**Kick-off: vacuum glass lifter for processing halls**

Glass processors move panes of up to 800 kg between cutting, washing and racking. They run and repair their own equipment, so their fitters must be able to renew wearing parts with hand tools and ordinary trade parts. We will build a vacuum lifter that hangs from their cranes. Plan for 300 a year.

What it must do:
- Carry 800 kg, in panes up to 20 mm thick, with the pane's centre up to 50 mm off the lifter's.
- Tilt a pane under power between upright and flat, at about 8 degrees a second.
- Turn a pane 90 degrees either way in its own plane, and lock every 45 degrees.
- Also take single panes as small as 1.0 x 0.9 m.
- Hold twice the rated load at every tilt angle, and keep hold for five minutes after a power failure (EN 13155).
- Let nothing harder than rubber touch the glass.

What it must fit:
- Cranes of 1 t, so the lifter may weigh 140 kg at most. The hooks are DIN 15401, up to No. 0.8, and reach back up to 68 mm from the load line.
- Low halls: at most 1.15 m from the hook's seat down to the pane's centre.
- Doors 2.0 m wide, passed with the lifter ready for work.
- Shop air at 6 bar by hose. There is no mains at the hook; a shift is 40 lifts.

The halls are dusty, at 5 to 40 °C, and panes can come damp from the washer. The floor under a lifted pane is kept clear of people.

Factory cost should stay under 3,200 euros. Our trade is welded tube and folded sheet. We have two welders, and our laser cuts steel up to 20 mm. Castings and mouldings are bought to our drawings.

# The design

**What the pane does to the lifter**

The glass weighs 800 × 9.81 = 7.85 kN. Upright, it hangs on friction alone, so I size the vacuum there and check it part-tilted. Flat, it hangs straight off the cups and off whatever joins the frame to the mast. A centre 50 mm off gives 7.85 kN × 0.05 m = 392 N m about the turning axis.

**How many cups**

I choose cups 300 mm across. At -60 kPa, with the vacuum acting out to the lip's 294 mm inner edge, one pulls 0.0679 m² × 60 kPa = 4.07 kN. With friction of 0.5, six cups hold 12.2 kN upright, only 1.6 times the load. Eight hold 16.3 kN, 2.1 times. About 27 degrees from plumb the glass also pulls away from the cups, and the eight hold only 1.9 times the load. So the vacuum switch lights the pendant's lamp only beyond -65 kPa, and sounds its buzzer up to there: 1.86 × 65 / 60 = 2.0 times, with the pane centred.

Four cups sit close in and four on arms that pull out of sockets. The inner four span 870 × 764 mm, which suits the small pane. The outer centres lie at 1,476 × 1,122 mm, so that the lifter still passes a 2 m door.

**The hook must miss the arms**

An eye straight over the glass would hang the pane plumb. But the cups sweep a circle of 1,077 mm radius, and the mast's end, the hook and the eye would all have to stand above it. That puts the hook's seat near 1.2 m, over the limit.

So the eye stands 175 mm out from the lips, inside the circle, with its seat 990 mm above the spindle. The arms' faces lie at 95 mm and the hook reaches back 68, which leaves 12 mm. The price is that a full pane, upright, leans about 9 degrees.

The mast is 60 mm square tube with a 5 mm wall. Lifter and glass pull 9.08 kN about 170 mm from its foot: 1.54 kN m over 17.5 cm³ is about 90 MPa. It leans out 5 degrees to leave room for fingers over the boxes and the handrail, then bends back in two mitred steps to the eye.

**Tilting on shop air**

The hinge lies 100 mm out from the lips and 50 mm above the spindle. The pane is drawn 9 mm in, onto rubber pads. A 20 mm pane's centre is therefore 101 mm from the hinge, and lifting it upright takes 793 N m plus a little for the frame.

An electric actuator would need 4.9 kN at 30 mm/s, or 147 W, three times what the vacuum pump draws from the battery. Air is already there. One cylinder would want the mast's own place, so two flank it, 190 mm apart.

With a 100 mm bore each pushes 4,712 N and pulls 4,418 N at 6 bar. The levers are 162 mm upright and 174 mm flat. With a tenth taken off for the seals, they give 1,374 N m pushing upright and 1,384 N m pulling flat.

Pulling flat with the centre 50 mm low takes 785 N m for the glass and an estimated 60 for the frame, 845 in all, for which about 3.7 bar is enough. The next bore down, 80 mm, would pull with 855, 1 % over the need, and stall below about 5.9 bar. Hose and valves can lose that much.

The tilt uses 334 of the 335 mm stroke, so the pistons are the end stops. A valve with a closed middle holds the load on trapped air; how far it drifts as air leaks past the spool is to be tested. Throttles set the speed, and meter-out elbows on the ports let the load only sink slowly if a hose fails.

The hinge carries about 18 kN: the weight plus both cylinders' push. Two 25 × 25 mm lined bushes see 15 MPa. With the pane's centre 50 mm to one side, 392 N m more acts across their 33 mm pitch, and the worse one sees about 34 MPa.

**Turning by hand**

A motor and reducer would cost money and current for a move made once or twice a lift. The operator pushes the handrail or the pane's edge instead. A sprung pin, lifted by an eccentric lever, drops into one of five holes at 110 mm radius. Holding 392 N m there is 3.6 kN, or 12 MPa in the pin.

The carrier bar fits between the mast's cheeks and is only 58 mm wide. Even a thin taper roller bearing for a 40 mm shaft is 62 mm across, so two needle bearings of 47 mm carry the spindle. Their middles lie 37 mm apart and the glass overhangs them. The nearer one takes 7.85 × 114 / 37 = 24 kN against its rated 36. Bending in the spindle is 604 N m, 96 MPa.

With the pane flat, a thrust bearing under the end cap carries 8.7 kN against 19. The cap's two M8 screws see about 120 MPa.

**Keeping hold of the glass**

An ejector on the shop air would be cheap, but pulling the air hose would stop it. A 12 V diaphragm pump and a battery keep the grip independent of the air. The frame's ring of 50 mm tube is welded tight and serves as the tank: 41 × 41 × 1,440 mm is 2.4 litres, with no separate vessel to buy. A latching valve stays where it is if power fails.

Two filters catch the dust, and the tank has a drain for the water. Each cup has its own shut-off valve, and the outlets that feed the cups seal themselves when a hose is pulled.

Forty lifts at 30 s of pumping and 4 A use 1.3 Ah of the battery's 7, before the controls' own draw.

**What we weld, fold and buy**

The structure is S355 tube and laser-cut plate, welded and powder-coated. The carrier bar is 75 mm deep, far beyond the laser, so it is milled from flat bar, and its bearing seats are finished after welding. The spindle is case-hardened where the needles run.

Sockets and arms share the frame's tube. A 40 mm spigot in each arm sees 981 N × 400 mm = 392 N m, about 65 MPa.

We need 2,400 cup brackets a year, each with two arched lugs, ribs and bosses. Milled from a 190 × 172 × 62 mm block, most of the metal would become chips, so they are die-cast in aluminium with draft on the lugs. The silicone is pressed round an aluminium plate, and only rubber touches the glass.

The boxes are single folded blanks of 1.5 mm steel. Cylinders, rod ends, bearings, valves and pump are trade parts.

**Hoses and leads across moving joints**

Two air hoses run down in coils from the cylinders to the frame, and the coils take up tilt and rotation. Coils also feed the outer cups. Cables between the boxes pass behind the frame, and no two sockets on the relay board take the same plug. The pendant parks on an arm by a magnet.

**Putting it together and taking it apart**

Weld and leak-test the frame, bore, coat. Screw the spindle on from behind, fill the boxes, slide the carrier on and cap it. Then pin the mast, fit the cylinders, and add arms and cups. Arms and cups come off by a pin and a clip, and the cylinders by one screw and washer at each end.

New bearings would need a press, so a draw bolt and a puller come with the lifter. No puller gets behind the inner needle bearing. Four 5.5 mm holes in the web behind it let a long 5 mm pin punch, which also comes with the lifter, drive it out.

**Check against the brief**

- 800 kg, up to 50 mm off centre: to be proof-tested.
- Twice the load: missed with damp glass, which grips less. Dry, with friction of 0.5, the cups hold 2.0 times part-tilted at -65 kPa, with nothing in hand. With the centre 50 mm to one side, an outer cup takes about 8 % more and holds only 1.9 times: missed too. The flattened lip may seal further in; to be tested. An off-centre pane, damp glass, or a lip that seals further in, needs more cup area, sized from the grip as tested.
- Five minutes without power: to be tested.
- Tilt: 90 degrees of travel met, but upright missed: a full pane hangs about 9 degrees off plumb. Flat, with its centre 50 mm high, it hangs about 4 off level. Will the buyer's racks take that? Torque with the centre 50 mm low is met: 0.9 × 2 × 4,418 N × 0.174 m = 1,384 N m against 845; to be tested.
- Tilt speed: set by the throttles; to be tested.
- Turn and lock: travel and locking met, 90 degrees either way in steps of 45. Turning with the centre 50 mm off is missed: 392 N m is about 1 kN at the handrail, too much by hand, so the worm gear must take it.
- Small pane: met, 870 × 764 mm on 1,000 × 900.
- Only rubber on the glass: met; outside the cups the nearest hard parts, nylon hose clips, stay 16 mm off.
- Door: met, 1,784 mm of 2,000 with dust covers on.
- Hook to the pane's centre: met against 1.15 m, about 1.0 m upright, 1.04 m flat, and 1.08 m at most on the way with the centre 50 mm low.
- Hook clearance: met, 12 mm, or about 6 with an arm rocked fully forward in its socket.
- Mass: 126 kg estimated, which leaves 14 for the worm gear, larger cups and new mast. Whether that is enough must be worked out; to be weighed.
- Forty lifts, and dust, damp and 5 to 40 °C: to be tested.
- Repair: missed in part. Bearings, bushes, rod ends and valves are trade parts, changed with hand tools and those that come with the lifter. The cups and the bronze thrust washer are our own spares, changed with hand tools. Will the buyer accept our own spares?
- Cost: not costed; parts and hours must be priced against 3,200 euros. Hand turning, the frame as tank and the cast brackets serve it.
- 300 a year: not shown; the hours each lifter takes our two welders must be worked out.

One weak spot stays open. There is one vacuum circuit, so a torn cup can cost all eight their grip, and the floor below must stay clear. Is that enough for the buyer, or must we add a second circuit?

Two others must go. Nothing brakes the turning once the pin is lifted, so the operator must take the unbalance first. A self-locking worm gear with a hand crank must turn the spindle; its room, mass and cost are to be worked out. The mast passes 35 mm from the handrail and 26 mm from the lids, room for a finger but not a fist. Mast and cylinders must clear both by 100 mm, as ISO 13854 asks for a hand; the bends and levers must be worked out again.

The model that follows has no worm gear, larger cups, new mast or repair tools yet. Grip, worm gear, hand room, mass, cost, welding hours and the buyer's answers on lean, spares and the vacuum circuit hold up its release.

design.py (build123d, millimetres) builds the pieces and their assembly, and ends with product, the parts list, where each made piece names the folder of its shop programs. Its other words: bodies: what moves as one, the first standing still; joins: how the copies of a body hold; joints: a tree, each at 0 in the pose drawn; stops: copies that meet at the end of a range; loops: pins that close a linkage; followers: pushed along until they touch; springs: their two ends; cables: drawn only; order: each copy with the way it comes from, and how far; show: about six seconds of the product at work; stands: false if it is held, hung or bolted down; mounted: what a wall, door or bench holds; carries: the load of its use; yearly: how many are made in a year; spec: the ratings, loads, sizes and flows of such a product; drives: what moves each axis; tools: tool points with their payload. Part 1 of 4:

FILE: design.py
"""Pneumatic vacuum glass lifter, 800 kg: eight cups, 90 degree tilt by two air cylinders, rotation by hand.

Places are given on the frame: u to the right and v up from the spindle's axis, h out from the plane of the cups' lips.
"""
import math

from build123d import *


G14, G38, G_PITCH = 13.16, 16.66, 1.337  # pipe threads G1/4 and G3/8, ISO 228
HOSE, SENSE_TUBE = 8, 4

# Frame: a ring of square tube, welded tight, which is also the vacuum tank
FRAME, TUBE = 410, 50
TUBE_WALL, TUBE_R = 4.5, 6
TUBE_H = 70  # the tubes' middle plane
TUBE_BACK, TUBE_FRONT = TUBE_H - TUBE / 2, TUBE_H + TUBE / 2
PLATE, PLATE_T, PLATE_H = FRAME - 2 * TUBE - 0.4, 12, 50
INDEX_R, INDEX_D, INDEX_HOLE, INDEX_STEP, INDEX_HOLES = 110, 20, 20.5, 45, 5
INDEX_AT = [(INDEX_R * math.sin(a), -INDEX_R * math.cos(a)) for a in (math.radians(INDEX_STEP * (k - INDEX_HOLES // 2)) for k in range(INDEX_HOLES))]

# Sockets and arms, measured along the arm from the inner cup
CUP_U, CUP_V, ARM_ANGLE, CUP_PITCH = 285, 232, 36, 560
SOCKET_ROOT = -(CUP_U - FRAME / 2) / math.cos(math.radians(ARM_ANGLE))
SOCKET_END, ARM_L = 160, 510
ARM_START = SOCKET_END + 0.5
PIN_D, PIN_HOLE = 12, 12.3
ARM_PIN_AT = 120
SPIGOT, SPIGOT_WALL, SPIGOT_R, SPIGOT_START, SPIGOT_L = 40, 4, 5, 12, 250
SOCKET_BORE, NOSE_TAPER, NOSE_L = 41.5, 1.5, 6  # the bore is broached, which takes off the tube's seam; the spigot's nose leads into it
PLUG_WELD_D, PLUG_WELDS = 12, (30, 75)  # holes that the spigot is welded through

# Handrail
RAIL_D, RAIL_WALL, RAIL_R, RAIL_H = 20, 2, 45, 150  # it passes 35 behind the mast
RAIL_U, RAIL_TOP, RAIL_TOP_U, RAIL_KNEE_V, RAIL_TAIL = 367, 394, 180, -165, 215
RAIL_SHOULDER_V = RAIL_TOP - (RAIL_U - RAIL_TOP_U)
RAIL_END = (RAIL_U - RAIL_TAIL / math.sqrt(2), RAIL_KNEE_V - RAIL_TAIL / math.sqrt(2))
RAIL_CAP_T = 2
STUB_D, POST_L, PEG_L = 16, RAIL_H - TUBE_FRONT, 30  # lengths to the rail's axis
PEG_V, PEG_ALONG, COPE_SHORT = 125, 80, 6.5

# Suction cup, on its own axis; x runs along the arm
CUP_D, CUP_HUB_D, CUP_TOP = 300, 214, 28
INSERT_D, INSERT_Z, INSERT_T, INSERT_PORT = 190, 12, 12, 8  # the plate that the rubber is vulcanised round
CUP_SEAT_Z, GROOVE_W, GROOVE_DEEP, CUP_GROOVES = 9, 4, 1.5, 6  # the rubber pads that the glass is drawn onto
SKIN_Z, BEAD_D, BEAD_Z = 27, 17.5, 28.4  # the bracket clears the cup's back, and squeezes the bead round its port by a fifth
BASE_D, BASE_FLAT, BASE_Z, BASE_T = 190, 86, 27.5, 6
FLOOR_Z = BASE_Z + BASE_T
CUP_SCREW_R, CUP_SCREW_ANGLES = 80, (45, 90, 135, 225, 270, 315)
CUP_SCREWS = [(CUP_SCREW_R * math.cos(math.radians(a)), CUP_SCREW_R * math.sin(math.radians(a))) for a in CUP_SCREW_ANGLES]
BOSS_D, BOSS_TOP, SPACER_D, SPACER_Z = 19, 35, 16, INSERT_Z + INSERT_T
PORT_Y, PORT_BOSS_D, PORT_TOP = 55, 21, 39
GROOVE_RINGS = (25, PORT_Y, 92)
SPACER_ROOM, PORT_ROOM = SPACER_D + 4, INSERT_PORT + 3  # holes in the rubber, clear however much it shrinks on its plate
REST_D, RESTS = 3.5, 6  # left in the outer groove by the pins that the plate rests on in the mould
LUG_IN, LUG_OUT, LUG_CHORD, LUG_TOP, DRAFT = 27.3, 34.5, 160, 86, 1.2
FLARE, FLARE_L = 1.5, 8  # the fork's mouth leads over the friction washers
RIB_X, RIB_T, RIB_REACH, RIB_TOP = 29, 7, 61, 62
LUG_LEAN = (TUBE_H - FLOOR_Z) * math.tan(math.radians(DRAFT))
ROCK = 7.4  # until the bracket's floor meets the tube
VALVE_Z, VALVE_SPLAY = 54, 12
COVER_D, COVER_T, PLEATS, HEM_D, HEM_Z = 308, 0.5, 60, 219, 24

# Spindle, from the back of the centre plate
FLANGE_D, FLANGE_T, FLANGE_HOLE, PILOT_D, PILOT_LEAD = 88, 14, 11, 45, 1
FLANGE_SCREWS = [(x, y) for x in (-22, 22) for y in (-22, 22)]
JOURNAL_D, JOURNAL_END, NECK_D = 40, 72, 30.02
WASHER_D, WASHER_T = 58, 2.6  # ground to suit, for 0.4 of end float
CAP_D, CAP_T, CAP_SCREW_X, CAP_HOLE, CAP_TAP, CAP_DRILL = 52, 8, 7.5, 9, 14, 16.5

# Carrier: a bar round the spindle, with a cross plate and two ears for the cylinders
BAR_STOCK, BAR_W, BAR_T, BAR_H, BAR_TOP, BAR_BOTTOM = 60, 58, 75, 65, 85, -135
NEEDLE_D, NEEDLE_SEAT, NEEDLE_L, NEEDLE_BORE, NEEDLES_AT = 47, 46.96, 20, 58, (1, 38)  # two HK4020, pressed in
WEB_D, THRUST_ROOM, THRUST_Z, THRUST_T = 32, 48, 64.5, 11  # seat of a 51106
WEB_HOLE, WEB_HOLE_R, WEB_HOLES = 5.5, 20.6, 4  # a pin punch drives the inner needle bearing out through them
CAP_H = BAR_H + THRUST_Z + THRUST_T
SPINDLE_L = CAP_H - PLATE_H
HINGE_V, HINGE_H = 50, 100
HINGE_D, BUSH_D, BUSH_L = 25, 28, 25
NIPPLE_Y, NIPPLE_Z = -10, 29
CROSS_W, CROSS_L, CROSS_T, CROSS_HOLE, CROSS_V, CROSS_H = 120, 68, 20, 26, -101, BAR_H + BAR_T
ROD_V, ROD_H, CYLINDER_U = -116, 268, 95
EAR_T, EAR_R = 12, 27
SHAFT_D, SHAFT_HOLE, EYE_D = 30, 30.2, 20
BALL_W, EYE_W = 25, 32
END_TAP = 22  # depth of the threads in the shafts' ends
STOP_L, STOP_U, STOP_HOLE, STOP_BEHIND = 32, 100, STUB_D + 0.2, 4  # pegs through the centre plate, welded on its back only
TURN, OVER_TURN = 90, 2  # they meet the bar past the last index hole
STOP_V = ((BAR_W + STUB_D) / 2 + STOP_U * math.sin(math.radians(OVER_TURN))) / math.cos(math.radians(OVER_TURN))
STOP_AT = [(STOP_U, STOP_V), (-STOP_U, STOP_V)]

# Index pin, lifted by an eccentric lever
NOSE_H, PIN_BODY_L, STEM_D = 52, 59, 10
GUIDE_M, GUIDE_PITCH, GUIDE_SHANK, GUIDE_TAP, GUIDE_POCKET = 24, 1.5, 35, 18, 18
GUIDE_AF, GUIDE_L, GUIDE_H, GUIDE_BORE = 32, 20, CROSS_H + CROSS_T, STEM_D + 0.5
CAM_D, CAM_W, CAM_THROW, CAM_SLOT, CAM_FLOOR, CAM_PIN = 38, 22, 11, 10.4, 8.5, 5
PIVOT_H = GUIDE_H + GUIDE_L + CAM_D / 2 - CAM_THROW
STEM_END, STEM_HOLE = 6, 5.2
LEVER_ANGLE, LEVER_ROOT, LEVER_L, LEVER_SWING = 40, 9, 45, (-8, 100)
SPRING_D, SPRING_WIRE, SPRING_COILS, SPRING_FREE = 16, 1.5, 10, 64
SPRING_H = NOSE_H + PIN_BODY_L
SPRING_L = GUIDE_H - SPRING_H

# Mast: it leans out from the hinge; its neck, with the cylinders' shaft, and its head lean back over the load
MAST, MAST_LEAN, NECK_LEAN, HEAD_LEAN = 60, 5, 30, 50
MAST_WALL, MAST_R, MAST_CAP_T = 5, 7, 4
FOOT_V, KNEE_V, KNEE_H, SHAFT_V, NECK_L, HEAD_L = 120, 782, 262, 830, 80, 85
MAST_L = (KNEE_V - FOOT_V) / math.cos(math.radians(MAST_LEAN))
FOOT_H = KNEE_H - MAST_L * math.sin(math.radians(MAST_LEAN))
SHAFT_ALONG = (SHAFT_V - KNEE_V) / math.cos(math.radians(NECK_LEAN))
SHAFT_H = KNEE_H - SHAFT_ALONG * math.sin(math.radians(NECK_LEAN))
LIFT_D, LIFT_LEG, LIFT_TOP = 20, 110, 1010
LIFT_H = TUBE_FRONT + 80  # the arms swing past behind the crane's hook, which reaches back 68 at most (DIN 15401 to No. 0.8)
LIFT_R = (MAST + LIFT_D) / 2
CHEEK_T, CHEEK_R, CHEEK_LAP, CHEEK_W = 15, 32, 125, 46
HINGE_L = MAST + 2 * CHEEK_T

# Tie-rod air cylinder 100 x 335, along z from its rear eye
BORE, ROD_D, STROKE, END_W, TIE_PITCH, BARREL_D = 100, 25, 335, 112, 89, 107
EYE_PLATE_Z, REAR_Z, END_L, PISTON_L, BOSS_L = 33, 45, 32, 39, 20
BARREL_Z = REAR_Z + END_L
FRONT_Z = BARREL_Z + STROKE + PISTON_L
PORTS_Z = (REAR_Z + END_L / 2, FRONT_Z + END_L / 2)
TILT = 90
ROD_END_Z = math.hypot(SHAFT_V - ROD_V, SHAFT_H - ROD_H)
ROD_FLAT = (HINGE_V + ROD_H - HINGE_H, HINGE_H + HINGE_V - ROD_V)  # (v, h) of the rod shaft with the glass flat
STROKE_SPARE = round((STROKE - ROD_END_Z + math.dist((SHAFT_V, SHAFT_H), ROD_FLAT)) / 2, 1)
PISTON_Z = FRONT_Z - STROKE_SPARE - PISTON_L
ROD_END_L, JAM_NUT_T = 77, 10
SHOULDER_Z = ROD_END_Z - ROD_END_L - JAM_NUT_T
AIR_BAR = 6
PUSH, PULL = (round(AIR_BAR / 10 * math.pi * (BORE**2 - d**2) / 4) for d in (0, ROD_D))

# Boxes: x along the frame's side, y out from it, z up from the floor's underside
SHEET, BEND_R, LID_GAP = 1.5, 1.5, 0.2
FOLD = SHEET + BEND_R
BOX_H = 108.5
END_BOX_W, CONTROL_D, VALVE_D, SLANT, LID_FLANGE = 266, 142, 160, 35, 20
SIDE_BOX_W, SIDE_D, LID_SKIRT = 173, 126, 22
BRACKET_W, BRACKET_T, BRACKET_LAP, BRACKET_REACH, BRACKET_X, BRACKET_HOLES = 30, 6, 36, 118, 65, (20, 105)
FLOOR_SCREWS = [(x, y) for x in (-BRACKET_X, BRACKET_X) for y in BRACKET_HOLES]
TANK_Z, TANK_HOLE = TUBE / 2, 24  # the tank's ports come through the inner walls
CLINCH_HOLE, STANDOFF_HOLE, STANDOFF_L, GROMMET_HOLE, PANEL_HOLE, M4_HOLE, M6_HOLE = 5.4, 4.2, 10, 20, 16.2, 4.5, 6.6
SKIRT_DROP, APRON_X = 12, 45  # each lid is also screwed to the outer wall, which it stiffens
SIDE_LID_SCREWS, SIDE_LID_Z = (20, 80), BOX_H - SKIRT_DROP
MANIFOLD, MANIFOLD_L, MANIFOLD_Y, MANIFOLD_Z, MANIFOLD_BORE, PORT_DEEP = 25, SIDE_BOX_W - 2 * SHEET - 0.2, 109, 64, 8, 10
SENSE_X, SENSE_THREAD = -32, 5  # the port through which each manifold's vacuum is read
PUMP_Y, PUMP_FEET, PUMP_PORT_Z = 62, [(x, y) for x in (-40, 8) for y in (-29, 29)], 72
BATTERY, BATTERY_Y, MAT_T, MAT_SQUEEZE = (151, 65, 94), 59, 5, 1.6
BUFFER_D, BUFFER_T = 22, 9  # 0.5 clear of the battery
BATTERY_Z = SHEET + MAT_T - MAT_SQUEEZE
MAT = (BATTERY[0] - 6, BATTERY[1] - 5, 3)
HOLD_W, HOLD_FOOT, HOLD_LIP, HOLD_HOLE, HOLD_X, HOLD_GAP = 30, 22, 11, 14, 28, 1  # both clamps are screwed from behind the floor; let go, they leave the battery loose
HOLD_SCREWS = [(s * HOLD_X, BATTERY_Y + s * (BATTERY[1] / 2 + HOLD_HOLE)) for s in (-1, 1)]
FUSE, FUSE_X, FUSE_LEAD_Z = (30, 13, 27), -20, 7  # on the manifold beside the battery
FILTER_HOLE, FILTER_HOLE_Z, DRAIN_HOLE = 50, 33, 20  # in the outer walls: the filters come out there, and the regulator's water
SADDLE_W, SADDLE_H, WIRE_SADDLE, HOSE_SADDLES = 18, 25, (-62, 20), [(120, -105), (-120, -105)]  # on the centre plate's back
SADDLES = [(WIRE_SADDLE, -16), (HOSE_SADDLES[0], -50), (HOSE_SADDLES[1], 50)]
SIDE_CABLE = (-38, 16.5)
VALVES, VALVE_FEET, VALVE_PORTS, VALVE_TOP = [(17, 73), (17, 133)], [(-15, -15.5), (15, 15.5)], (-22, 0, 22), 55  # suction, tilt
VALVE_GROMMETS, WALL_GROMMETS, REGULATOR = [(-28, 20), (30, 20), (100, 22)], [(62, 84), (98, 84)], (75, 28)
REGULATOR_W, REGULATOR_TOP, INLET_THREAD = 40, 34, 12
INLET_RING = (18, 14, 1.5)  # one on each face of the wall that the inlet plug clamps
REGULATOR_X = SHEET + INLET_RING[2] - END_BOX_W / 2
CONTROL_GROMMETS, GLAND = [(-100, 22), (32, 20), (100, 22)], (22, 68)
GAUGE, GAUGE_D = (72, 72), 40  # in the control box's side, where no cylinder hides it
SENSE_BLOCK, SENSE_FEET, SENSE_PORTS, LOAD_SWITCH_Y = (104, 88), (-36, 36), (-26, -15, -4, 7), 22
RATING_PLATE, RATING_Y, RATING_T = (108, 76, 3), 52, 0.5
BOARD, BOARD_Y, BOARD_T = (156, 84), 84, 1.6
BOARD_HOLES = [(x, y) for x in (-73, 33, 73) for y in (-37, 37)]
PLUGS = {"pump": (-61, -36), "tilt valve": (-30, -36), "suction valve": (-14, -34), "main switch": (1, -36), "battery": (21, -36), "pendant": (-24, 2), "charger": (-60, 36),
         "pump switch": (-46, 36), "vacuum switch": (-33, 36), "meter": (-20, 36), "stop": (2, 36), "load switch": (55, 35)}  # sockets on the board, no two alike
PANEL = {"charger": -112, "vacuum switch": -70, "meter": -15, "stop": 45, "main switch": 112}  # along the slanted panel
SWITCH_CUT, METER_HOLE = 27, 22.3
PENDANT, PENDANT_AT, PENDANT_TAIL, MAGNET_D, MAGNET_T = (200, 44, 26), 215, 18, 25, 5  # parked on an arm's front
HANK_ALONG, HANK_H, HANK_TURNS, HANK_PITCH, STRAP_T, STRAPS_AT = (190, 450), (41, 150), 5, 7.5, 1.2, (270, 370)  # the slack of its 4 m lead, strapped to that arm's side

UP, DOWN = (Align.CENTER, Align.CENTER, Align.MIN), (Align.CENTER, Align.CENTER, Align.MAX)
CUT = Mode.SUBTRACT


def sin(degrees):
    return math.sin(math.radians(degrees))


def cos(degrees):
    return math.cos(math.radians(degrees))


def tan(degrees):
    return math.tan(math.radians(degrees))


def place(at=(0, 0, 0), z=(0, 0, 1), x=None):
    return Location(Plane(at, x_dir=x, z_dir=z))


def round_bar(d, start, end, mode=Mode.ADD):
    """Adds a cylinder between two points to the part in hand, or cuts it."""
    way = Vector(end) - Vector(start)
    with Locations(place(start, way)):
        Cylinder(d / 2, way.length, align=UP, mode=mode)


def block(x, y, z, mode=Mode.ADD):
    """Adds a block between the limits x, y and z to the part in hand, or cuts it."""
    with Locations((sum(x) / 2, sum(y) / 2, sum(z) / 2)):
        Box(x[1] - x[0], y[1] - y[0], z[1] - z[0], mode=mode)


def hexagon(across, plane, length):
    with BuildPart() as nut:
        with BuildSketch(plane):
            RegularPolygon(across / 2, 6, major_radius=False)
        extrude(amount=length)
    return nut.part


def turned(profile):
    """A half section (radius, z), revolved about z."""
    with BuildPart() as body:
        with BuildSketch(Plane.XZ):
            Polygon(*profile, align=None)
        revolve(axis=Axis.Z)
    return body.part


def disc(d, height):
    return turned([(0, 0), (d / 2, 0), (d / 2, height), (0, height)])


def ring(outside, inside, height, z=0):
    return turned([(inside / 2, z), (outside / 2, z), (outside / 2, z + height), (inside / 2, z + height)])


def sawn_tube(size, wall, radius, start, end, mitres=(0, 0)):
    """Square tube along x; a mitre moves its cut along x by tan(mitre) y."""
    with BuildPart() as tube:
        with BuildSketch(Plane.YZ.offset(start - size)):
            RectangleRounded(size, size, radius)
            RectangleRounded(size - 2 * wall, size - 2 * wall, radius - wall, mode=CUT)
        extrude(amount=end - start + 2 * size)
        split(bisect_by=Plane((start, 0, 0), z_dir=(cos(mitres[0]), -sin(mitres[0]), 0)), keep=Keep.TOP)
        split(bisect_by=Plane((end, 0, 0), z_dir=(cos(mitres[1]), -sin(mitres[1]), 0)), keep=Keep.BOTTOM)
    return tube.part


def cross_holes(d, places):
    for x in places:
        round_bar(d, (x, -TUBE, 0), (x, TUBE, 0), CUT)


def flat_plate(length, width, radius, thickness):
    with BuildPart() as plate:
        with BuildSketch():
            RectangleRounded(length, width, radius)
        extrude(amount=thickness)
    return plate.part


# ---- Frame, arms and handrail ----

FRAME_TUBE_CUT = (TUBE, TUBE_WALL, TUBE_R, (TUBE - FRAME) / 2, (FRAME - TUBE) / 2, (-45, 45))
SOCKET_CUT = (TUBE, TUBE_WALL, TUBE_R, SOCKET_ROOT, SOCKET_END, (ARM_ANGLE, 0))
ARM_CUT = (TUBE, TUBE_WALL, TUBE_R, 0, ARM_L)
SPIGOT_CUT = (SPIGOT, SPIGOT_WALL, SPIGOT_R, 0, SPIGOT_L)


def make_frame_tube():
    with BuildPart() as tube:
        add(sawn_tube(*FRAME_TUBE_CUT))
        round_bar(G14, (0, 0, 0), (0, TUBE, 0), CUT)  # tank port G1/4
    return tube.part


def make_drain_tube():
    """The tank's fourth side: its port is in the back, and lets the water out with the frame flat"""
    with BuildPart() as tube:
        add(sawn_tube(*FRAME_TUBE_CUT))
        round_bar(G14, (0, 0, 0), (0, 0, -TUBE), CUT)
    return tube.part


def make_centre_plate():
    with BuildPart() as plate:
        add(flat_plate(PLATE, PLATE, 3, PLATE_T))
        Hole(PILOT_D / 2)
        Cone(PILOT_D / 2 + PILOT_LEAD, PILOT_D / 2 - PILOT_LEAD, 2 * PILOT_LEAD, align=UP, mode=CUT)
        with Locations(*FLANGE_SCREWS):
            Hole(10 / 2)
        with Locations(*INDEX_AT):
            Hole(INDEX_HOLE / 2)
        with Locations(*STOP_AT):
            Hole(STOP_HOLE / 2)
    return plate.part


def make_stop_peg():
    return disc(STUB_D, STOP_L)


def make_socket():
    with BuildPart() as socket:
        add(sawn_tube(*SOCKET_CUT))
        with BuildSketch(Plane.YZ.offset(SOCKET_END)):
            RectangleRounded(SOCKET_BORE, SOCKET_BORE, TUBE_R - TUBE_WALL)
        extrude(amount=SOCKET_ROOT - SOCKET_END - TUBE, mode=CUT)
        cross_holes(PIN_HOLE, (0, ARM_PIN_AT))
    return socket.part


def make_arm():
    with BuildPart() as arm:
        add(sawn_tube(*ARM_CUT))
        cross_holes(PIN_HOLE, [CUP_PITCH - ARM_START])
        cross_holes(PLUG_WELD_D, PLUG_WELDS)
    return arm.part


def make_spigot():
    with BuildPart() as spigot:
        add(sawn_tube(*SPIGOT_CUT))
        for plane in (Plane.XY, Plane.XZ):
            with BuildSketch(plane):
                Polygon((0, SPIGOT / 2 - NOSE_TAPER), (2 * NOSE_L, SPIGOT / 2 + NOSE_TAPER), (0, SPIGOT / 2 + NOSE_TAPER), align=None)
                mirror(about=Plane.XZ)
            extrude(amount=SPIGOT, both=True, mode=CUT)
        cross_holes(PIN_HOLE, [ARM_PIN_AT - SPIGOT_START])
    return spigot.part


RAIL_HALF = [RAIL_END, (RAIL_U, RAIL_KNEE_V), (RAIL_U, RAIL_SHOULDER_V), (RAIL_TOP_U, RAIL_TOP)]
RAIL_CORNERS = RAIL_HALF + [(-u, v) for u, v in reversed(RAIL_HALF)]


def make_handrail():
    with BuildPart() as rail:
        with BuildLine() as path:
            FilletPolyline(*RAIL_CORNERS, radius=RAIL_R)
        with BuildSketch(Plane((*RAIL_END, 0), z_dir=(1, 1, 0))):
            Circle(RAIL_D / 2)
            Circle(RAIL_D / 2 - RAIL_WALL, mode=CUT)
        sweep(path=path.line)
    return rail.part


def make_rail_cap():
    with BuildPart() as cap:
        Cylinder(RAIL_D / 2, RAIL_CAP_T, align=UP)
    return cap.part


def coped_stub(length):
    """Round bar whose end is hollowed to the handrail, which runs along x at that height."""
    with BuildPart() as stub:
        Cylinder(STUB_D / 2, length - COPE_SHORT, align=UP)
        round_bar(RAIL_D, (-STUB_D, 0, length), (STUB_D, 0, length), CUT)
    return stub.part


def make_rail_post():
    return coped_stub(POST_L)


def make_rail_peg():
    return coped_stub(PEG_L)


def make_box_bracket():
    with BuildPart() as bracket:
        with BuildSketch():
            with Locations((0, (BRACKET_REACH - BRACKET_LAP) / 2)):
                RectangleRounded(BRACKET_W, BRACKET_REACH + BRACKET_LAP, 4)
            with Locations(*[(0, y) for y in BRACKET_HOLES]):
                Circle(6 / 2, mode=CUT)
        extrude(amount=BRACKET_T)
    return bracket.part


# ---- Mast ----

KNEE_MITRE, HEAD_MITRE = (MAST_LEAN + NECK_LEAN) / 2, (HEAD_LEAN - NECK_LEAN) / 2
MAST_CUT = (MAST, MAST_WALL, MAST_R, 0, MAST_L, (0, KNEE_MITRE))
NECK_CUT = (MAST, MAST_WALL, MAST_R, 0, NECK_L, (-KNEE_MITRE, HEAD_MITRE))
HEAD_CUT = (MAST, MAST_WALL, MAST_R, 0, HEAD_L, (-HEAD_MITRE, 0))


def make_mast_tube():
    return sawn_tube(*MAST_CUT)


def make_mast_neck():
    with BuildPart() as neck:
        add(sawn_tube(*NECK_CUT))
        round_bar(SHAFT_HOLE, (SHAFT_ALONG, 0, -MAST), (SHAFT_ALONG, 0, MAST), CUT)
    return neck.part


def make_mast_head():
    return sawn_tube(*HEAD_CUT)


def make_mast_cap():
    return flat_plate(MAST, MAST, MAST_R, MAST_CAP_T)


def make_lifting_eye():
    with BuildPart() as eye:
        with BuildLine() as path:
            Line((LIFT_R, -LIFT_LEG), (LIFT_R, 0))
            ThreePointArc((LIFT_R, 0), (0, LIFT_R), (-LIFT_R, 0))
            Line((-LIFT_R, 0), (-LIFT_R, -LIFT_LEG))
        with BuildSketch(Plane((LIFT_R, -LIFT_LEG, 0), z_dir=(0, 1, 0))):
            Circle(LIFT_D / 2)
        sweep(path=path.line)
    return eye.part


def on_mast(along, across):
    """A point beside the mast's axis, as (h, v) from the hinge."""
    return (FOOT_H - HINGE_H + along * sin(MAST_LEAN) + across * cos(MAST_LEAN), FOOT_V - HINGE_V + along * cos(MAST_LEAN) - across * sin(MAST_LEAN))


def tangent_point(point, radius, side):
    """Where a line from the point touches a circle about the origin."""
    angle = math.atan2(point[1], point[0]) + side * math.acos(radius / math.hypot(*point))
    return radius * math.cos(angle), radius * math.sin(angle)


def make_cheek():
    front, back = on_mast(15, CHEEK_W / 2), on_mast(55, -CHEEK_W / 2)
    with BuildPart() as cheek:
        with BuildSketch():
            with BuildLine():
                edge = FilletPolyline(tangent_point(front, CHEEK_R, -1), front, on_mast(CHEEK_LAP, CHEEK_W / 2), on_mast(CHEEK_LAP, -CHEEK_W / 2), back, tangent_point(back, CHEEK_R, 1), radius=10)
                ThreePointArc(edge @ 1, (-CHEEK_R * cos(45), -CHEEK_R * sin(45)), edge @ 0)
            make_face()
            Circle(HINGE_D / 2, mode=CUT)
        extrude(amount=CHEEK_T)
    return cheek.part


def shaft_half(width):
    """Half the section of a cross shaft, from its middle: a journal of that width lies under each cylinder."""
    shoulder, end, r = CYLINDER_U - width / 2, CYLINDER_U + width / 2, (EYE_D - 0.04) / 2
    return [(SHAFT_D / 2, shoulder - 1), (SHAFT_D / 2 - 1, shoulder), (r, shoulder), (r, end - 1), (r - 1, end)]


def tapped_both_ends(half, thread):
    end = half[-1][1]
    with BuildPart() as shaft:
        add(turned([(0, -end), *[(r, -z) for r, z in reversed(half)], *half, (0, end)]))
        for s in (1, -1):
            round_bar(thread, (0, 0, s * end), (0, 0, s * (end - END_TAP)), CUT)
            round_bar(TAP_DRILL[thread], (0, 0, s * end), (0, 0, s * (end - END_TAP - 5)), CUT)
    return shaft.part


TAP_DRILL = {5: 4.2, 6: 5, 8: 6.8, 10: 8.5, 12: 10.2, G14: 11.8}
CYLINDER_SHAFT, ROD_SHAFT = shaft_half(EYE_W + 0.6), shaft_half(BALL_W)
HINGE_PIN_R = (HINGE_D - 0.04) / 2


def hinge_pin_half(stock=0.0):
    return [(HINGE_PIN_R + stock, HINGE_L / 2 - 1 - stock), (HINGE_PIN_R - 1, HINGE_L / 2)]


def make_cylinder_shaft():
    return tapped_both_ends(CYLINDER_SHAFT, 10)


def make_hinge_pin():
    return tapped_both_ends(hinge_pin_half(), 12)


# ---- Carrier, spindle and index pin ----

def make_carrier_bar():
    hinge_z = HINGE_H - BAR_H
    with BuildPart() as bar:
        block((-BAR_W / 2, BAR_W / 2), (BAR_BOTTOM, BAR_TOP), (0, BAR_T))
        add(turned([(0, 0), (NEEDLE_SEAT / 2 + 0.5, 0), (NEEDLE_SEAT / 2, 0.5), (NEEDLE_SEAT / 2, NEEDLE_BORE), (WEB_D / 2, NEEDLE_BORE), (WEB_D / 2, THRUST_Z), (THRUST_ROOM / 2, THRUST_Z),
                    (THRUST_ROOM / 2, BAR_T - 0.5), (THRUST_ROOM / 2 + 0.5, BAR_T), (0, BAR_T)]), mode=CUT)
        with Locations((0, 0, NEEDLE_BORE)):
            with PolarLocations(WEB_HOLE_R, WEB_HOLES):
                Cylinder(WEB_HOLE / 2, THRUST_Z - NEEDLE_BORE, align=UP, mode=CUT)
        round_bar(BUSH_D, (-BAR_W, HINGE_V, hinge_z), (BAR_W, HINGE_V, hinge_z), CUT)
        with Locations(*[place((s * BAR_W / 2, HINGE_V, hinge_z), (-s, 0, 0)) for s in (1, -1)]):
            Cone(BUSH_D / 2 + 0.5, BUSH_D / 2 - 0.5, 1, align=UP, mode=CUT)
        round_bar(INDEX_D, (0, -INDEX_R, 0), (0, -INDEX_R, BAR_T), CUT)
        with Locations((0, -INDEX_R, 0)):
            Cone(INDEX_D / 2 + 0.5, INDEX_D / 2 - 0.5, 1, align=UP, mode=CUT)
        round_bar(GUIDE_M, (0, -INDEX_R, BAR_T), (0, -INDEX_R, BAR_T - GUIDE_TAP), CUT)
        round_bar(GUIDE_M - GUIDE_PITCH, (0, -INDEX_R, BAR_T), (0, -INDEX_R, BAR_T - GUIDE_TAP - 4), CUT)
        round_bar(6, (BAR_W / 2, NIPPLE_Y, NIPPLE_Z), (0, NIPPLE_Y, NIPPLE_Z), CUT)  # grease way
    return bar.part


def make_cross_plate():
    with BuildPart() as plate:
        add(flat_plate(CROSS_W, CROSS_L, 1, CROSS_T))
        with Locations((0, -INDEX_R - CROSS_V)):
            Hole(CROSS_HOLE / 2)
    return plate.part


def make_ear():
    foot, upper, lower = CROSS_H - ROD_H, CROSS_V - ROD_V + CROSS_L / 2, CROSS_V - ROD_V - CROSS_L / 2
    heel = [(foot + CROSS_T, upper), (foot, upper), (foot, lower), (foot + CROSS_T, lower)]
    with BuildPart() as ear:
        with BuildSketch():
            with BuildLine():
                edge = FilletPolyline(tangent_point(heel[0], EAR_R, -1), *heel, tangent_point(heel[-1], EAR_R, 1), radius=3)
                ThreePointArc(edge @ 1, (EAR_R, 0), edge @ 0)
            make_face()
            Circle(SHAFT_HOLE / 2, mode=CUT)
        extrude(amount=EAR_T)
    return ear.part


def make_rod_shaft():
    return tapped_both_ends(ROD_SHAFT, 10)


def spindle_seat(d, start, end, root, stock=0.0):
    """A seat of the spindle, from the eased corner at its shoulder; stock is what is left on it for grinding."""
    return [(d / 2 + root, start), (d / 2 + stock, start + root - stock), (d / 2 + stock, end - 0.5 - stock), (d / 2 - 0.5, end)]


SPINDLE_SEATS = [(JOURNAL_D, PLATE_T - 1, JOURNAL_END, 0.8), (NECK_D, JOURNAL_END, SPINDLE_L, 0.8)]


def spindle_profile(stock=0.0):
    """From the flange's rim to the end."""
    return [(FLANGE_D / 2, 0), *spindle_seat(PILOT_D - 0.04, 0, PLATE_T - 1, 0.7), *[p for seat in SPINDLE_SEATS for p in spindle_seat(*seat, stock)]]


def make_spindle():
    with BuildPart() as spindle:
        add(turned([(0, -FLANGE_T), (FLANGE_D / 2, -FLANGE_T), *spindle_profile(), (0, SPINDLE_L)]))
        with Locations(*FLANGE_SCREWS):
            Hole(FLANGE_HOLE / 2)
        for x in (-CAP_SCREW_X, CAP_SCREW_X):
            round_bar(8, (x, 0, SPINDLE_L), (x, 0, SPINDLE_L - CAP_TAP), CUT)
            round_bar(TAP_DRILL[8], (x, 0, SPINDLE_L), (x, 0, SPINDLE_L - CAP_DRILL), CUT)
    return spindle.part


def make_thrust_washer():
    return ring(WASHER_D, JOURNAL_D + 0.3, WASHER_T)


def make_spindle_cap():
    with BuildPart() as cap:
        Cylinder(CAP_D / 2, CAP_T, align=UP)
        chamfer(cap.edges().group_by(Axis.Z)[-1], 1)
        with Locations((-CAP_SCREW_X, 0), (CAP_SCREW_X, 0)):
            Hole(CAP_HOLE / 2)
    return cap.part


INDEX_PIN_L = PIVOT_H + STEM_END - NOSE_H
INDEX_PIN = [(INDEX_D / 2 - 1.6, 0), (INDEX_D / 2 - 0.1, 1.5), (INDEX_D / 2 - 0.1, PIN_BODY_L), (STEM_D / 2, PIN_BODY_L), (STEM_D / 2, INDEX_PIN_L - 1), (STEM_D / 2 - 1, INDEX_PIN_L)]


def make_index_pin():
    with BuildPart() as pin:
        add(turned([(0, 0), *INDEX_PIN, (0, INDEX_PIN_L)]))
        round_bar(STEM_HOLE, (-STEM_D, 0, PIVOT_H - NOSE_H), (STEM_D, 0, PIVOT_H - NOSE_H), CUT)
    return pin.part


GUIDE_SHAPE = [(GUIDE_M / 2 - 1.2, -GUIDE_SHANK), (GUIDE_M / 2, 1.2 - GUIDE_SHANK), (GUIDE_M / 2, 0)]


def make_pin_guide():
    """Screwed in with thread lock, until its hexagon seats on the cross plate"""
    with BuildPart() as guide:
        add(hexagon(GUIDE_AF, Plane.XY, GUIDE_L))
        add(turned([(0, -GUIDE_SHANK), *GUIDE_SHAPE, (0, 0)]))
        Hole(GUIDE_BORE / 2)
        round_bar(GUIDE_POCKET, (0, 0, 0), (0, 0, -GUIDE_SHANK), CUT)
    return guide.part


def make_index_spring():
    return ring(SPRING_D, SPRING_D - 2 * SPRING_WIRE, SPRING_L)


def make_lever_cam():
    """A forked disc about z; its pivot lies off centre, toward -x."""
    with BuildPart() as cam:
        Cylinder(CAM_D / 2, CAM_W)
        block((-CAM_D, CAM_FLOOR - CAM_THROW), (-CAM_D, CAM_D), (-CAM_SLOT / 2, CAM_SLOT / 2), CUT)
        with Locations((-CAM_THROW, 0)):
            Hole(CAM_PIN / 2)
        way = Vector(cos(LEVER_ANGLE), sin(LEVER_ANGLE))
        round_bar(8, way * CAM_D, way * (LEVER_ROOT - 2), CUT)
        round_bar(TAP_DRILL[8], way * CAM_D, way * (LEVER_ROOT - 5), CUT)
    return cam.part


# ---- Suction cup ----

CUP_SECTION = [(0, CUP_SEAT_Z), (CUP_HUB_D / 2 - 1, CUP_SEAT_Z), (CUP_HUB_D / 2 + 3, CUP_SEAT_Z + 2.5), (CUP_D / 2 - 3, 0), (CUP_D / 2, 0), (CUP_D / 2, 1.5), (CUP_HUB_D / 2, 21),
               (CUP_HUB_D / 2 - 1.5, CUP_TOP - 2), (CUP_HUB_D / 2 - 4, CUP_TOP), (BASE_D / 2 + 2, CUP_TOP), (BASE_D / 2 + 1, SKIN_Z), (0, SKIN_Z)]


def cup_grooves():
    """They lead the vacuum from the port, between the pads, to the lip"""
    with BuildPart() as grooves:
        with BuildSketch(Plane.XY.offset(CUP_SEAT_Z - 1)):
            with PolarLocations(GROOVE_RINGS[0], CUP_GROOVES):
                Rectangle(CUP_HUB_D / 2 + 4 - GROOVE_RINGS[0], GROOVE_W, align=(Align.MIN, Align.CENTER))
        extrude(amount=GROOVE_DEEP + 1)
        for radius in GROOVE_RINGS:
            add(ring(2 * radius + GROOVE_W, 2 * radius - GROOVE_W, GROOVE_DEEP + 1, CUP_SEAT_Z - 1))
    return grooves.part


def cup_port():
    with BuildPart() as port:
        round_bar(PORT_ROOM, (0, PORT_Y, 0), (0, PORT_Y, INSERT_Z))
    return port.part


def cup_rests():
    with BuildPart() as rests:
        with Locations((0, 0, CUP_SEAT_Z)):
            with PolarLocations(GROOVE_RINGS[-1], RESTS):
                Cylinder(REST_D / 2, INSERT_Z - CUP_SEAT_Z, align=UP)
    return rests.part


def cup_holes():
    with BuildPart() as holes:
        for (x, y), d in [*[(p, SPACER_ROOM) for p in CUP_SCREWS], ((0, PORT_Y), PORT_ROOM)]:
            round_bar(d, (x, y, SPACER_Z - 2), (x, y, BEAD_Z + 2))
    return holes.part


def cup_bead():
    r = BEAD_D / 2
    with BuildPart() as bead:
        with Locations((0, PORT_Y, 0)):
            add(turned([(r - 1.8, SKIN_Z), (r + 1.8, SKIN_Z), (r + 0.8, BEAD_Z), (r - 0.8, BEAD_Z)]))
    return bead.part


def cup_insert():
    """The room that the plate takes; the mould's locating pins fill its holes."""
    with BuildPart() as insert:
        round_bar(INSERT_D, (0, 0, INSERT_Z), (0, 0, SPACER_Z))
    return insert.part


def make_suction_cup():
    """Its face covers the plate's screw holes, so that only the port leads through."""
    with BuildPart() as cup:
        add(turned(CUP_SECTION))
        add(cup_bead())
        for room in (cup_grooves(), cup_port(), cup_rests(), cup_holes(), cup_insert()):
            add(room, mode=CUT)
    return cup.part


def make_cup_plate():
    with BuildPart() as plate:
        Cylinder(INSERT_D / 2, INSERT_T, align=UP)
        with Locations(*CUP_SCREWS):
            Hole(8 / 2)
        with Locations((0, PORT_Y)):
            Hole(INSERT_PORT / 2)
    return plate.part


def bracket_spacers():
    """They reach through the rubber to the cup's plate, so that the screws clamp metal to metal"""
    with BuildPart() as spacers:
        with Locations(*[(x, y, SPACER_Z) for x, y in CUP_SCREWS]):
            Cone(SPACER_D / 2 - 0.2, SPACER_D / 2, BASE_Z - SPACER_Z, align=UP)
    return spacers.part


def bracket_casting():
    lean = (LUG_TOP - FLOOR_Z) * tan(DRAFT)
    with BuildPart() as lug:
        with BuildSketch(Plane.YZ):
            Polygon((LUG_IN, BASE_Z + 1), (LUG_OUT, BASE_Z + 1), (LUG_OUT, FLOOR_Z), (LUG_OUT - lean, LUG_TOP + 1), (LUG_IN + lean + FLARE, LUG_TOP + 1),
                    (LUG_IN + lean - FLARE_L * tan(DRAFT), LUG_TOP - FLARE_L), (LUG_IN, FLOOR_Z), align=None)
        extrude(amount=BASE_FLAT, both=True)
        with BuildSketch(Plane.XZ):
            with BuildLine():
                ThreePointArc((-LUG_CHORD / 2, FLOOR_Z - 1), (0, LUG_TOP), (LUG_CHORD / 2, FLOOR_Z - 1))
                Line((-LUG_CHORD / 2, FLOOR_Z - 1), (LUG_CHORD / 2, FLOOR_Z - 1))
            make_face()
        extrude(amount=-BASE_D, mode=Mode.INTERSECT)
        root = LUG_OUT - 3
        for x in (-RIB_X, RIB_X):
            with BuildSketch(Plane.XY.offset(FLOOR_Z - 1)):
                with Locations((x, (root + RIB_REACH) / 2)):
                    RectangleRounded(RIB_T, RIB_REACH - root, 2.4)
            with BuildSketch(Plane.XY.offset(RIB_TOP)):
                with Locations((x, root + 3)):
                    RectangleRounded(RIB_T - 1.6, 6, 2.4)
            loft(ruled=True)
    with BuildPart() as casting:
        for z, draft in ((BASE_Z, 0), (BASE_Z + 1.5, 0), (FLOOR_Z, 0.3)):
            with BuildSketch(Plane.XY.offset(z)):
                Circle(BASE_D / 2 - draft)
                Rectangle(2 * (BASE_FLAT - draft), BASE_D + 2, mode=Mode.INTERSECT)
        loft(ruled=True)
        with PolarLocations(0, 2):
            add(lug.part)
        add(bracket_spacers())
        with Locations(*[(x, y, FLOOR_Z) for x, y in CUP_SCREWS]):
            Cone(BOSS_D / 2, BOSS_D / 2 - 0.5, BOSS_TOP - FLOOR_Z, align=UP)
        with Locations(*[(x, y, SPACER_Z) for x, y in CUP_SCREWS]):
            Cone(8.8 / 2, 9.6 / 2, BOSS_TOP - SPACER_Z, align=UP, mode=CUT)
        with Locations((0, PORT_Y, FLOOR_Z)):
            Cone(PORT_BOSS_D / 2 + 0.5, PORT_BOSS_D / 2, PORT_TOP - FLOOR_Z, align=UP)
        floor = casting.faces().filter_by(Plane.XY).filter_by_position(Axis.Z, FLOOR_Z - 0.1, FLOOR_Z + 0.1).sort_by(SortBy.AREA)[-1]
        fillet([edge for wire in floor.inner_wires() for edge in wire.edges()], 1)
        with Locations((0, PORT_Y, BASE_Z)):
            Cone(10 / 2, 11 / 2, PORT_TOP - BASE_Z, align=UP, mode=CUT)
    return casting.part


def make_cup_bracket():
    with BuildPart() as bracket:
        add(bracket_casting())
        round_bar(PIN_HOLE, (0, -2 * LUG_OUT, TUBE_H), (0, 2 * LUG_OUT, TUBE_H), CUT)
        round_bar(G14, (0, PORT_Y, BASE_Z), (0, PORT_Y, PORT_TOP), CUT)
    return bracket.part


SKIRT_RINGS = [(0, COVER_D / 2 - 2.2, 1.2), (HEM_Z, HEM_D / 2, 5)]  # z, radius in the folds, depth of the pleats


def pleated(rings, grow=0.0):
    with BuildPart() as cone:
        for z, radius, depth in rings:
            with BuildSketch(Plane.XY.offset(z)):
                Polygon(*[((radius + grow + depth * (k % 2)) * cos(180 * k / PLEATS), (radius + grow + depth * (k % 2)) * sin(180 * k / PLEATS)) for k in range(2 * PLEATS)], align=None)
        loft(ruled=True)
    return cone.part


def make_cover_skirt():
    """The rim of the dust cover, which is pulled off before a lift."""
    with BuildPart() as skirt:
        add(pleated(SKIRT_RINGS, 2 * COVER_T))
        add(pleated(SKIRT_RINGS), mode=CUT)
    return skirt.part


def make_cover_face():
    with BuildPart() as face:
        Cylinder(COVER_D / 2, COVER_T, align=UP)
    return face.part


def make_cover_elastic():
    """The cord in the skirt's hem, stretched round the cup's hub"""
    with BuildPart() as cord:
        with Locations((0, 0, HEM_Z - 0.5)):
            Torus(HEM_D / 2 - 1.5, 2)
    return cord.part


# ---- Boxes ----

def folded(corners, plane, start, end):
    """A strip of sheet: its middle line runs through the corners on that plane, its width from start to end."""
    with BuildPart() as strip:
        with BuildSketch(plane.offset(start)):
            with BuildLine():
                middle = FilletPolyline(*corners, radius=BEND_R + SHEET / 2)
            trace(middle, SHEET)
        extrude(amount=end - start)
    return strip.part


def lid_screws(depth):
    return [(x * (END_BOX_W / 2 - 11), y) for x in (-1, 1) for y in (12, depth - SLANT - 12)]


def apron_screws(slant):
    return [(x, BOX_H - slant - SKIRT_DROP) for x in (-APRON_X, APRON_X)]


def outer_height(slant):
    return BOX_H - (slant + 0.4 if slant else FOLD)


def end_wall(depth, slant):
    """The outline (y, z) of a tray's end wall above its bend."""
    top = BOX_H - FOLD
    outer = [(depth, outer_height(slant)), (depth - slant + FOLD - 0.4, top)] if slant else [(depth, top)]
    return [(FOLD, FOLD), (depth - FOLD, FOLD), (depth - FOLD, FOLD + 2), (depth, FOLD + 2), *outer, (0, top), (0, FOLD + 2), (FOLD, FOLD + 2)]


def long_wall(width, height):
    """The outline (x, z) of a tray's inner or outer wall above its bend."""
    foot, edge = width / 2 - FOLD, width / 2 - SHEET - LID_GAP
    return [(-foot, FOLD), (foot, FOLD), (foot, FOLD + 2), (edge, FOLD + 2), (edge, height), (-edge, height), (-edge, FOLD + 2), (-foot, FOLD + 2)]


def tray(width, depth, slant, floor, left=(), right=(), outer=(), tank_port=True):
    """A folded tray. Holes: (x, y, d) in the floor, (y, z, d) in the end walls, (x, z, d) in the outer wall. With a slant it has flanges for a slanted lid."""
    mid, x = SHEET / 2, width / 2 - SHEET / 2
    with BuildPart() as box:
        add(folded([(mid, FOLD + 1), (mid, mid), (depth - mid, mid), (depth - mid, FOLD + 1)], Plane.YZ, FOLD - width / 2, width / 2 - FOLD))
        add(folded([(-x, FOLD + 1), (-x, mid), (x, mid), (x, FOLD + 1)], Plane.XZ, FOLD - depth, -FOLD))
        for y, height in ((SHEET, BOX_H), (depth, outer_height(slant))):
            with BuildSketch(Plane.XZ.offset(-y)):
                Polygon(*long_wall(width, height), align=None)
            extrude(amount=SHEET, dir=(0, -1, 0))
        for s, holes in ((-1, left), (1, right)):
            with BuildSketch(Plane.YZ.offset(s * x - mid)):
                Polygon(*end_wall(depth, slant), align=None)
                for y, z, d in holes:
                    with Locations((y, z)):
                        Circle(d / 2, mode=CUT)
            extrude(amount=SHEET, dir=(1, 0, 0))
            if slant:
                add(folded([(s * x, BOX_H - FOLD - 1), (s * x, BOX_H - mid), (s * (width / 2 - LID_FLANGE), BOX_H - mid)], Plane.XZ, slant + 1 - depth, -FOLD))
        for x, y, d in floor:
            round_bar(d, (x, y, 0), (x, y, SHEET), CUT)
        for x, y in lid_screws(depth) if slant else ():
            round_bar(CLINCH_HOLE, (x, y, BOX_H - SHEET), (x, y, BOX_H), CUT)
        for x, z, d in [*outer, *sized(apron_screws(slant), CLINCH_HOLE)]:
            round_bar(d, (x, depth - SHEET, z), (x, depth, z), CUT)
        if tank_port:
            round_bar(TANK_HOLE, (0, 0, TANK_Z), (0, SHEET, TANK_Z), CUT)
    return box.part


def sized(places, d):
    return [(*p, d) for p in places]


PUMP_SCREWS = [(x, PUMP_Y + y) for x, y in PUMP_FEET]
VALVE_SCREWS = [(x + dx, y + dy) for x, y in VALVES for dx, dy in VALVE_FEET]
STANDOFFS = [(x, BOARD_Y + y) for x, y in BOARD_HOLES]
SENSE_SCREWS = [(SENSE_BLOCK[0], SENSE_BLOCK[1] + y) for y in SENSE_FEET]
SIDE_GROMMETS = [(0, MANIFOLD_Y), SIDE_CABLE, (SENSE_X, MANIFOLD_Y)]
SIDE_WALL = [(MANIFOLD_Y, MANIFOLD_Z, 13.6), *[(y, SIDE_LID_Z, CLINCH_HOLE) for y in SIDE_LID_SCREWS]]
FIXING = sized(FLOOR_SCREWS, M6_HOLE)
CONTROL_BOX = dict(width=END_BOX_W, depth=CONTROL_D, slant=SLANT, floor=FIXING + sized(STANDOFFS, STANDOFF_HOLE) + sized(SENSE_SCREWS, CLINCH_HOLE) + sized(CONTROL_GROMMETS, GROMMET_HOLE),
                   left=[(*GLAND, PANEL_HOLE), (*GAUGE, GAUGE_D + 0.5)])
VALVE_BOX = dict(width=END_BOX_W, depth=VALVE_D, slant=SLANT, floor=FIXING + sized(VALVE_SCREWS, CLINCH_HOLE) + sized(VALVE_GROMMETS, GROMMET_HOLE), left=[(*REGULATOR, 13.6), *sized(WALL_GROMMETS, GROMMET_HOLE)],
                 outer=[(REGULATOR_X + REGULATOR_W / 2, REGULATOR[1], DRAIN_HOLE)])
PUMP_BOX = dict(width=SIDE_BOX_W, depth=SIDE_D, slant=0, floor=FIXING + sized(PUMP_SCREWS, CLINCH_HOLE) + sized(SIDE_GROMMETS, GROMMET_HOLE), left=SIDE_WALL, right=SIDE_WALL, outer=[(0, FILTER_HOLE_Z, FILTER_HOLE)])
BATTERY_GROMMETS = [SIDE_GROMMETS[0], (-SIDE_CABLE[0], SIDE_CABLE[1]), SIDE_GROMMETS[2]]
BATTERY_BOX = dict(PUMP_BOX, floor=FIXING + sized(HOLD_SCREWS, M4_HOLE) + sized(BATTERY_GROMMETS, GROMMET_HOLE), tank_port=False)


def make_control_box():
    return tray(**CONTROL_BOX)


def make_valve_box():
    return tray(**VALVE_BOX)


def make_pump_box():
    return tray(**PUMP_BOX)


def make_battery_box():
    return tray(**BATTERY_BOX)


PANEL_HOLES = [(x, METER_HOLE if name == "meter" else PANEL_HOLE) for name, x in PANEL.items() if name != "vacuum switch"]


def panel(depth, x=0):
    """A place on the middle line of a lid's slanted panel; the lid's underside is z = 0."""
    return place((x, depth - SLANT / 2 + SHEET * sin(45), SHEET * cos(45) - SLANT / 2), (0, 1, 1), (1, 0, 0))


def apron_holes(depth, slant):
    for x, z in apron_screws(slant):
        round_bar(M4_HOLE, (x, depth, z - BOX_H), (x, depth + FOLD, z - BOX_H), CUT)


def slanted_lid(depth):
    mid, mitre = SHEET / 2, SHEET / 2 * tan(22.5)
    apron = depth + LID_GAP + mid
    with BuildPart() as lid:
        add(folded([(0, mid), (depth - SLANT + mitre, mid), (apron, mitre - SLANT - LID_GAP), (apron, -SLANT - LID_SKIRT)], Plane.YZ, -END_BOX_W / 2, END_BOX_W / 2))
        for x, y in lid_screws(depth):
            round_bar(M4_HOLE, (x, y, 0), (x, y, SHEET), CUT)
        apron_holes(depth, SLANT)
    return lid.part


def make_valve_lid():
    return slanted_lid(VALVE_D)


def make_control_lid():
    with BuildPart() as lid:
        add(slanted_lid(CONTROL_D))
        for x, d in PANEL_HOLES:
            with Locations(panel(CONTROL_D, x)):
                Cylinder(d / 2, 3 * SHEET, mode=CUT)
        with Locations(panel(CONTROL_D, PANEL["vacuum switch"])):
            Box(SWITCH_CUT, SWITCH_CUT, 3 * SHEET, mode=CUT)
    return lid.part


def make_rating_plate():
    return flat_plate(*RATING_PLATE, RATING_T)


SIDE_LID_X, SIDE_LID_Y = SIDE_BOX_W / 2 + LID_GAP + SHEET, SIDE_D + LID_GAP + SHEET


def make_side_lid():
    mid = SHEET / 2
    with BuildPart() as lid:
        add(folded([(mid - SIDE_LID_X, -LID_SKIRT), (mid - SIDE_LID_X, mid), (SIDE_LID_X - mid, mid), (SIDE_LID_X - mid, -LID_SKIRT)], Plane.XZ, FOLD - SIDE_LID_Y, 0))
        add(folded([(SIDE_LID_Y - FOLD - 1, mid), (SIDE_LID_Y - mid, mid), (SIDE_LID_Y - mid, -LID_SKIRT)], Plane.YZ, FOLD - SIDE_LID_X, SIDE_LID_X - FOLD))
        apron_holes(SIDE_D, 0)
        for y in SIDE_LID_SCREWS:
            round_bar(M4_HOLE, (-SIDE_LID_X, y, SIDE_LID_Z - BOX_H), (SIDE_LID_X, y, SIDE_LID_Z - BOX_H), CUT)
    return lid.part


HOLD_TOP = BATTERY_Z + BATTERY[2] - SHEET


def make_battery_clamp():
    """A Z of sheet: the foot points to +y from the battery's side, the lip lies on its top."""
    mid = SHEET / 2
    with BuildPart() as clamp:
        add(folded([(HOLD_FOOT, mid), (HOLD_GAP + mid, mid), (HOLD_GAP + mid, HOLD_TOP + mid), (-HOLD_LIP, HOLD_TOP + mid)], Plane.YZ, -HOLD_W / 2, HOLD_W / 2))
        round_bar(CLINCH_HOLE, (0, HOLD_HOLE, 0), (0, HOLD_HOLE, SHEET), CUT)
    return clamp.part


def make_battery_mat():
    return flat_plate(*MAT, MAT_T)

def make_manifold():
    with BuildPart() as manifold:
        Box(MANIFOLD_L, MANIFOLD, MANIFOLD)
        round_bar(MANIFOLD_BORE, (-MANIFOLD_L / 2, 0, 0), (MANIFOLD_L / 2, 0, 0), CUT)
        for s in (1, -1):
            round_bar(G14, (s * MANIFOLD_L / 2, 0, 0), (s * (MANIFOLD_L / 2 - PORT_DEEP), 0, 0), CUT)
            round_bar(TAP_DRILL[G14], (s * MANIFOLD_L / 2, 0, 0), (s * (MANIFOLD_L / 2 - PORT_DEEP - 3), 0, 0), CUT)
        round_bar(G14, (0, 0, -MANIFOLD / 2), (0, 0, -MANIFOLD_BORE / 2), CUT)
        round_bar(TAP_DRILL[G14], (0, 0, -MANIFOLD / 2), (0, 0, 0), CUT)
        round_bar(SENSE_THREAD, (SENSE_X, 0, -MANIFOLD / 2), (SENSE_X, 0, -MANIFOLD_BORE / 2 - 2), CUT)
        round_bar(TAP_DRILL[SENSE_THREAD], (SENSE_X, 0, -MANIFOLD / 2), (SENSE_X, 0, 0), CUT)
    return manifold.part


def make_relay_board():
    with BuildPart() as board:
        Box(*BOARD, BOARD_T, align=UP)
        with Locations(*BOARD_HOLES):
            Hole(3.2 / 2)
    return board.part


# ---- Bought: air cylinder and rod end ----

TIES = [(x * TIE_PITCH / 2, y * TIE_PITCH / 2) for x in (-1, 1) for y in (-1, 1)]


def cylinder_end(z):
    with BuildPart() as end:
        with BuildSketch(Plane.XY.offset(z)):
            RectangleRounded(END_W, END_W, 7)
        extrude(amount=END_L)
        chamfer(end.edges().group_by(Axis.Z)[0] + end.edges().group_by(Axis.Z)[-1], 1.5)
        round_bar(G38, (0, END_W / 2, z + END_L / 2), (0, END_W / 2 - 11, z + END_L / 2), CUT)  # port
        round_bar(8, (0, END_W / 2, z + END_L / 2), (0, 0, z + END_L / 2), CUT)
        round_bar(7, (20, END_W / 2 - 1, z + END_L / 2), (20, END_W / 2 + 3, z + END_L / 2))  # cushion screw
    return end.part


def make_cylinder_rear_cap():
    with BuildPart() as cap:
        add(cylinder_end(REAR_Z))
        with BuildSketch(Plane.XY.offset(EYE_PLATE_Z)):
            RectangleRounded(END_W - 2, END_W - 2, 9)
        extrude(amount=REAR_Z - EYE_PLATE_Z)
        with BuildSketch(Plane.YZ):
            Circle(20)
            Polygon((-20, 0), (20, 0), (26, EYE_PLATE_Z), (-26, EYE_PLATE_Z), align=None)
            Circle(EYE_D / 2 + 0.02, mode=CUT)
        extrude(amount=EYE_W / 2, both=True)
        for x, y in TIES:
            round_bar(15, (x, y, EYE_PLATE_Z), (x, y, EYE_PLATE_Z - 8))
            add(hexagon(8, Plane((x, y, EYE_PLATE_Z - 8)), 5), mode=CUT)
            round_bar(10, (x, y, BARREL_Z), (x, y, PORTS_Z[0]), CUT)
        round_bar(33, (0, 0, BARREL_Z), (0, 0, BARREL_Z - 22), CUT)  # cushion chamber
    return cap.part


def make_cylinder_front_cap():
    tip = FRONT_Z + END_L + BOSS_L
    with BuildPart() as cap:
        add(cylinder_end(FRONT_Z))
        round_bar(47, (0, 0, FRONT_Z + END_L), (0, 0, tip))
        for d, start, end in ((ROD_D + 1, FRONT_Z, tip), (33, FRONT_Z, FRONT_Z + 22), (29, FRONT_Z, tip - 10), (33, tip - 8, tip - 2)):
            round_bar(d, (0, 0, start), (0, 0, end), CUT)
        for x, y in TIES:
            round_bar(10, (x, y, FRONT_Z), (x, y, FRONT_Z + END_L), CUT)
    return cap.part


def make_cylinder_barrel():
    return ring(BARREL_D, BORE, FRONT_Z - BARREL_Z, BARREL_Z)


def make_cylinder_tie_rod():
    with BuildPart() as tie:
        round_bar(10, (0, 0, PORTS_Z[0]), (0, 0, PORTS_Z[1]))
    return tie.part


def make_cylinder_rod_bush():
    return ring(29, ROD_D + 0.06, 20, FRONT_Z + 22)


def make_cylinder_rod_seal():
    return ring(33, ROD_D, 6, FRONT_Z + END_L + BOSS_L - 8)


def make_cylinder_rod():
    r, a, b = ROD_D / 2, PISTON_Z, PISTON_Z + PISTON_L  # with a cushion sleeve on each side of the piston
    return turned([(0, a - 18), (14, a - 18), (16, a - 14), (16, a), (9, a), (9, b), (16, b), (16, b + 14), (14, b + 18), (r, b + 18), (r, SHOULDER_Z), (10, SHOULDER_Z), (10, SHOULDER_Z + 40), (0, SHOULDER_Z + 40)])


def make_cylinder_piston():
    with BuildPart() as piston:
        add(ring(BORE - 0.8, 18, PISTON_L, PISTON_Z))
        add(make_cylinder_piston_seal(), mode=CUT)
        add(make_cylinder_guide_ring(), mode=CUT)
    return piston.part


def make_cylinder_piston_seal():
    return ring(BORE, BORE - 10, 7, PISTON_Z + 22)


def make_cylinder_guide_ring():
    return ring(BORE - 0.06, BORE - 5, 10, PISTON_Z + 6)


ROD_END_BALL = 34.9


def make_rod_end_body():
    """Its ball's centre is the origin, the bore runs along x, the shank points to -z."""
    with BuildPart() as body:
        round_bar(46, (-9, 0, 0), (9, 0, 0))
        fillet(body.edges().filter_by(GeomType.CIRCLE), 2.5)
        add(turned([(0, -ROD_END_L), (13.75, -ROD_END_L), (13.75, -36), (8.5, -20), (0, -20)]))
        add(hexagon(30, Plane.XY.offset(-ROD_END_L), 10))
        round_bar(20, (0, 0, -ROD_END_L), (0, 0, 33 - ROD_END_L), CUT)
        Sphere(ROD_END_BALL / 2 + 0.03, mode=CUT)
    return body.part


def make_rod_end_ball():
    with BuildPart() as ball:
        Sphere(ROD_END_BALL / 2, rotation=(0, 90, 0))
        Box(BALL_W, 40, 40, mode=Mode.INTERSECT)
        round_bar(EYE_D, (-20, 0, 0), (20, 0, 0), CUT)
    return ball.part


# ---- Bought: bearings and fasteners ----

def make_needle_cup():
    r = NEEDLE_D / 2
    return turned([(20.5, 0), (r - 0.6, 0), (r, 0.6), (r, NEEDLE_L - 0.6), (r - 0.6, NEEDLE_L), (20.5, NEEDLE_L), (20.5, NEEDLE_L - 1), (r - 1, NEEDLE_L - 1), (r - 1, 1), (20.5, 1)])
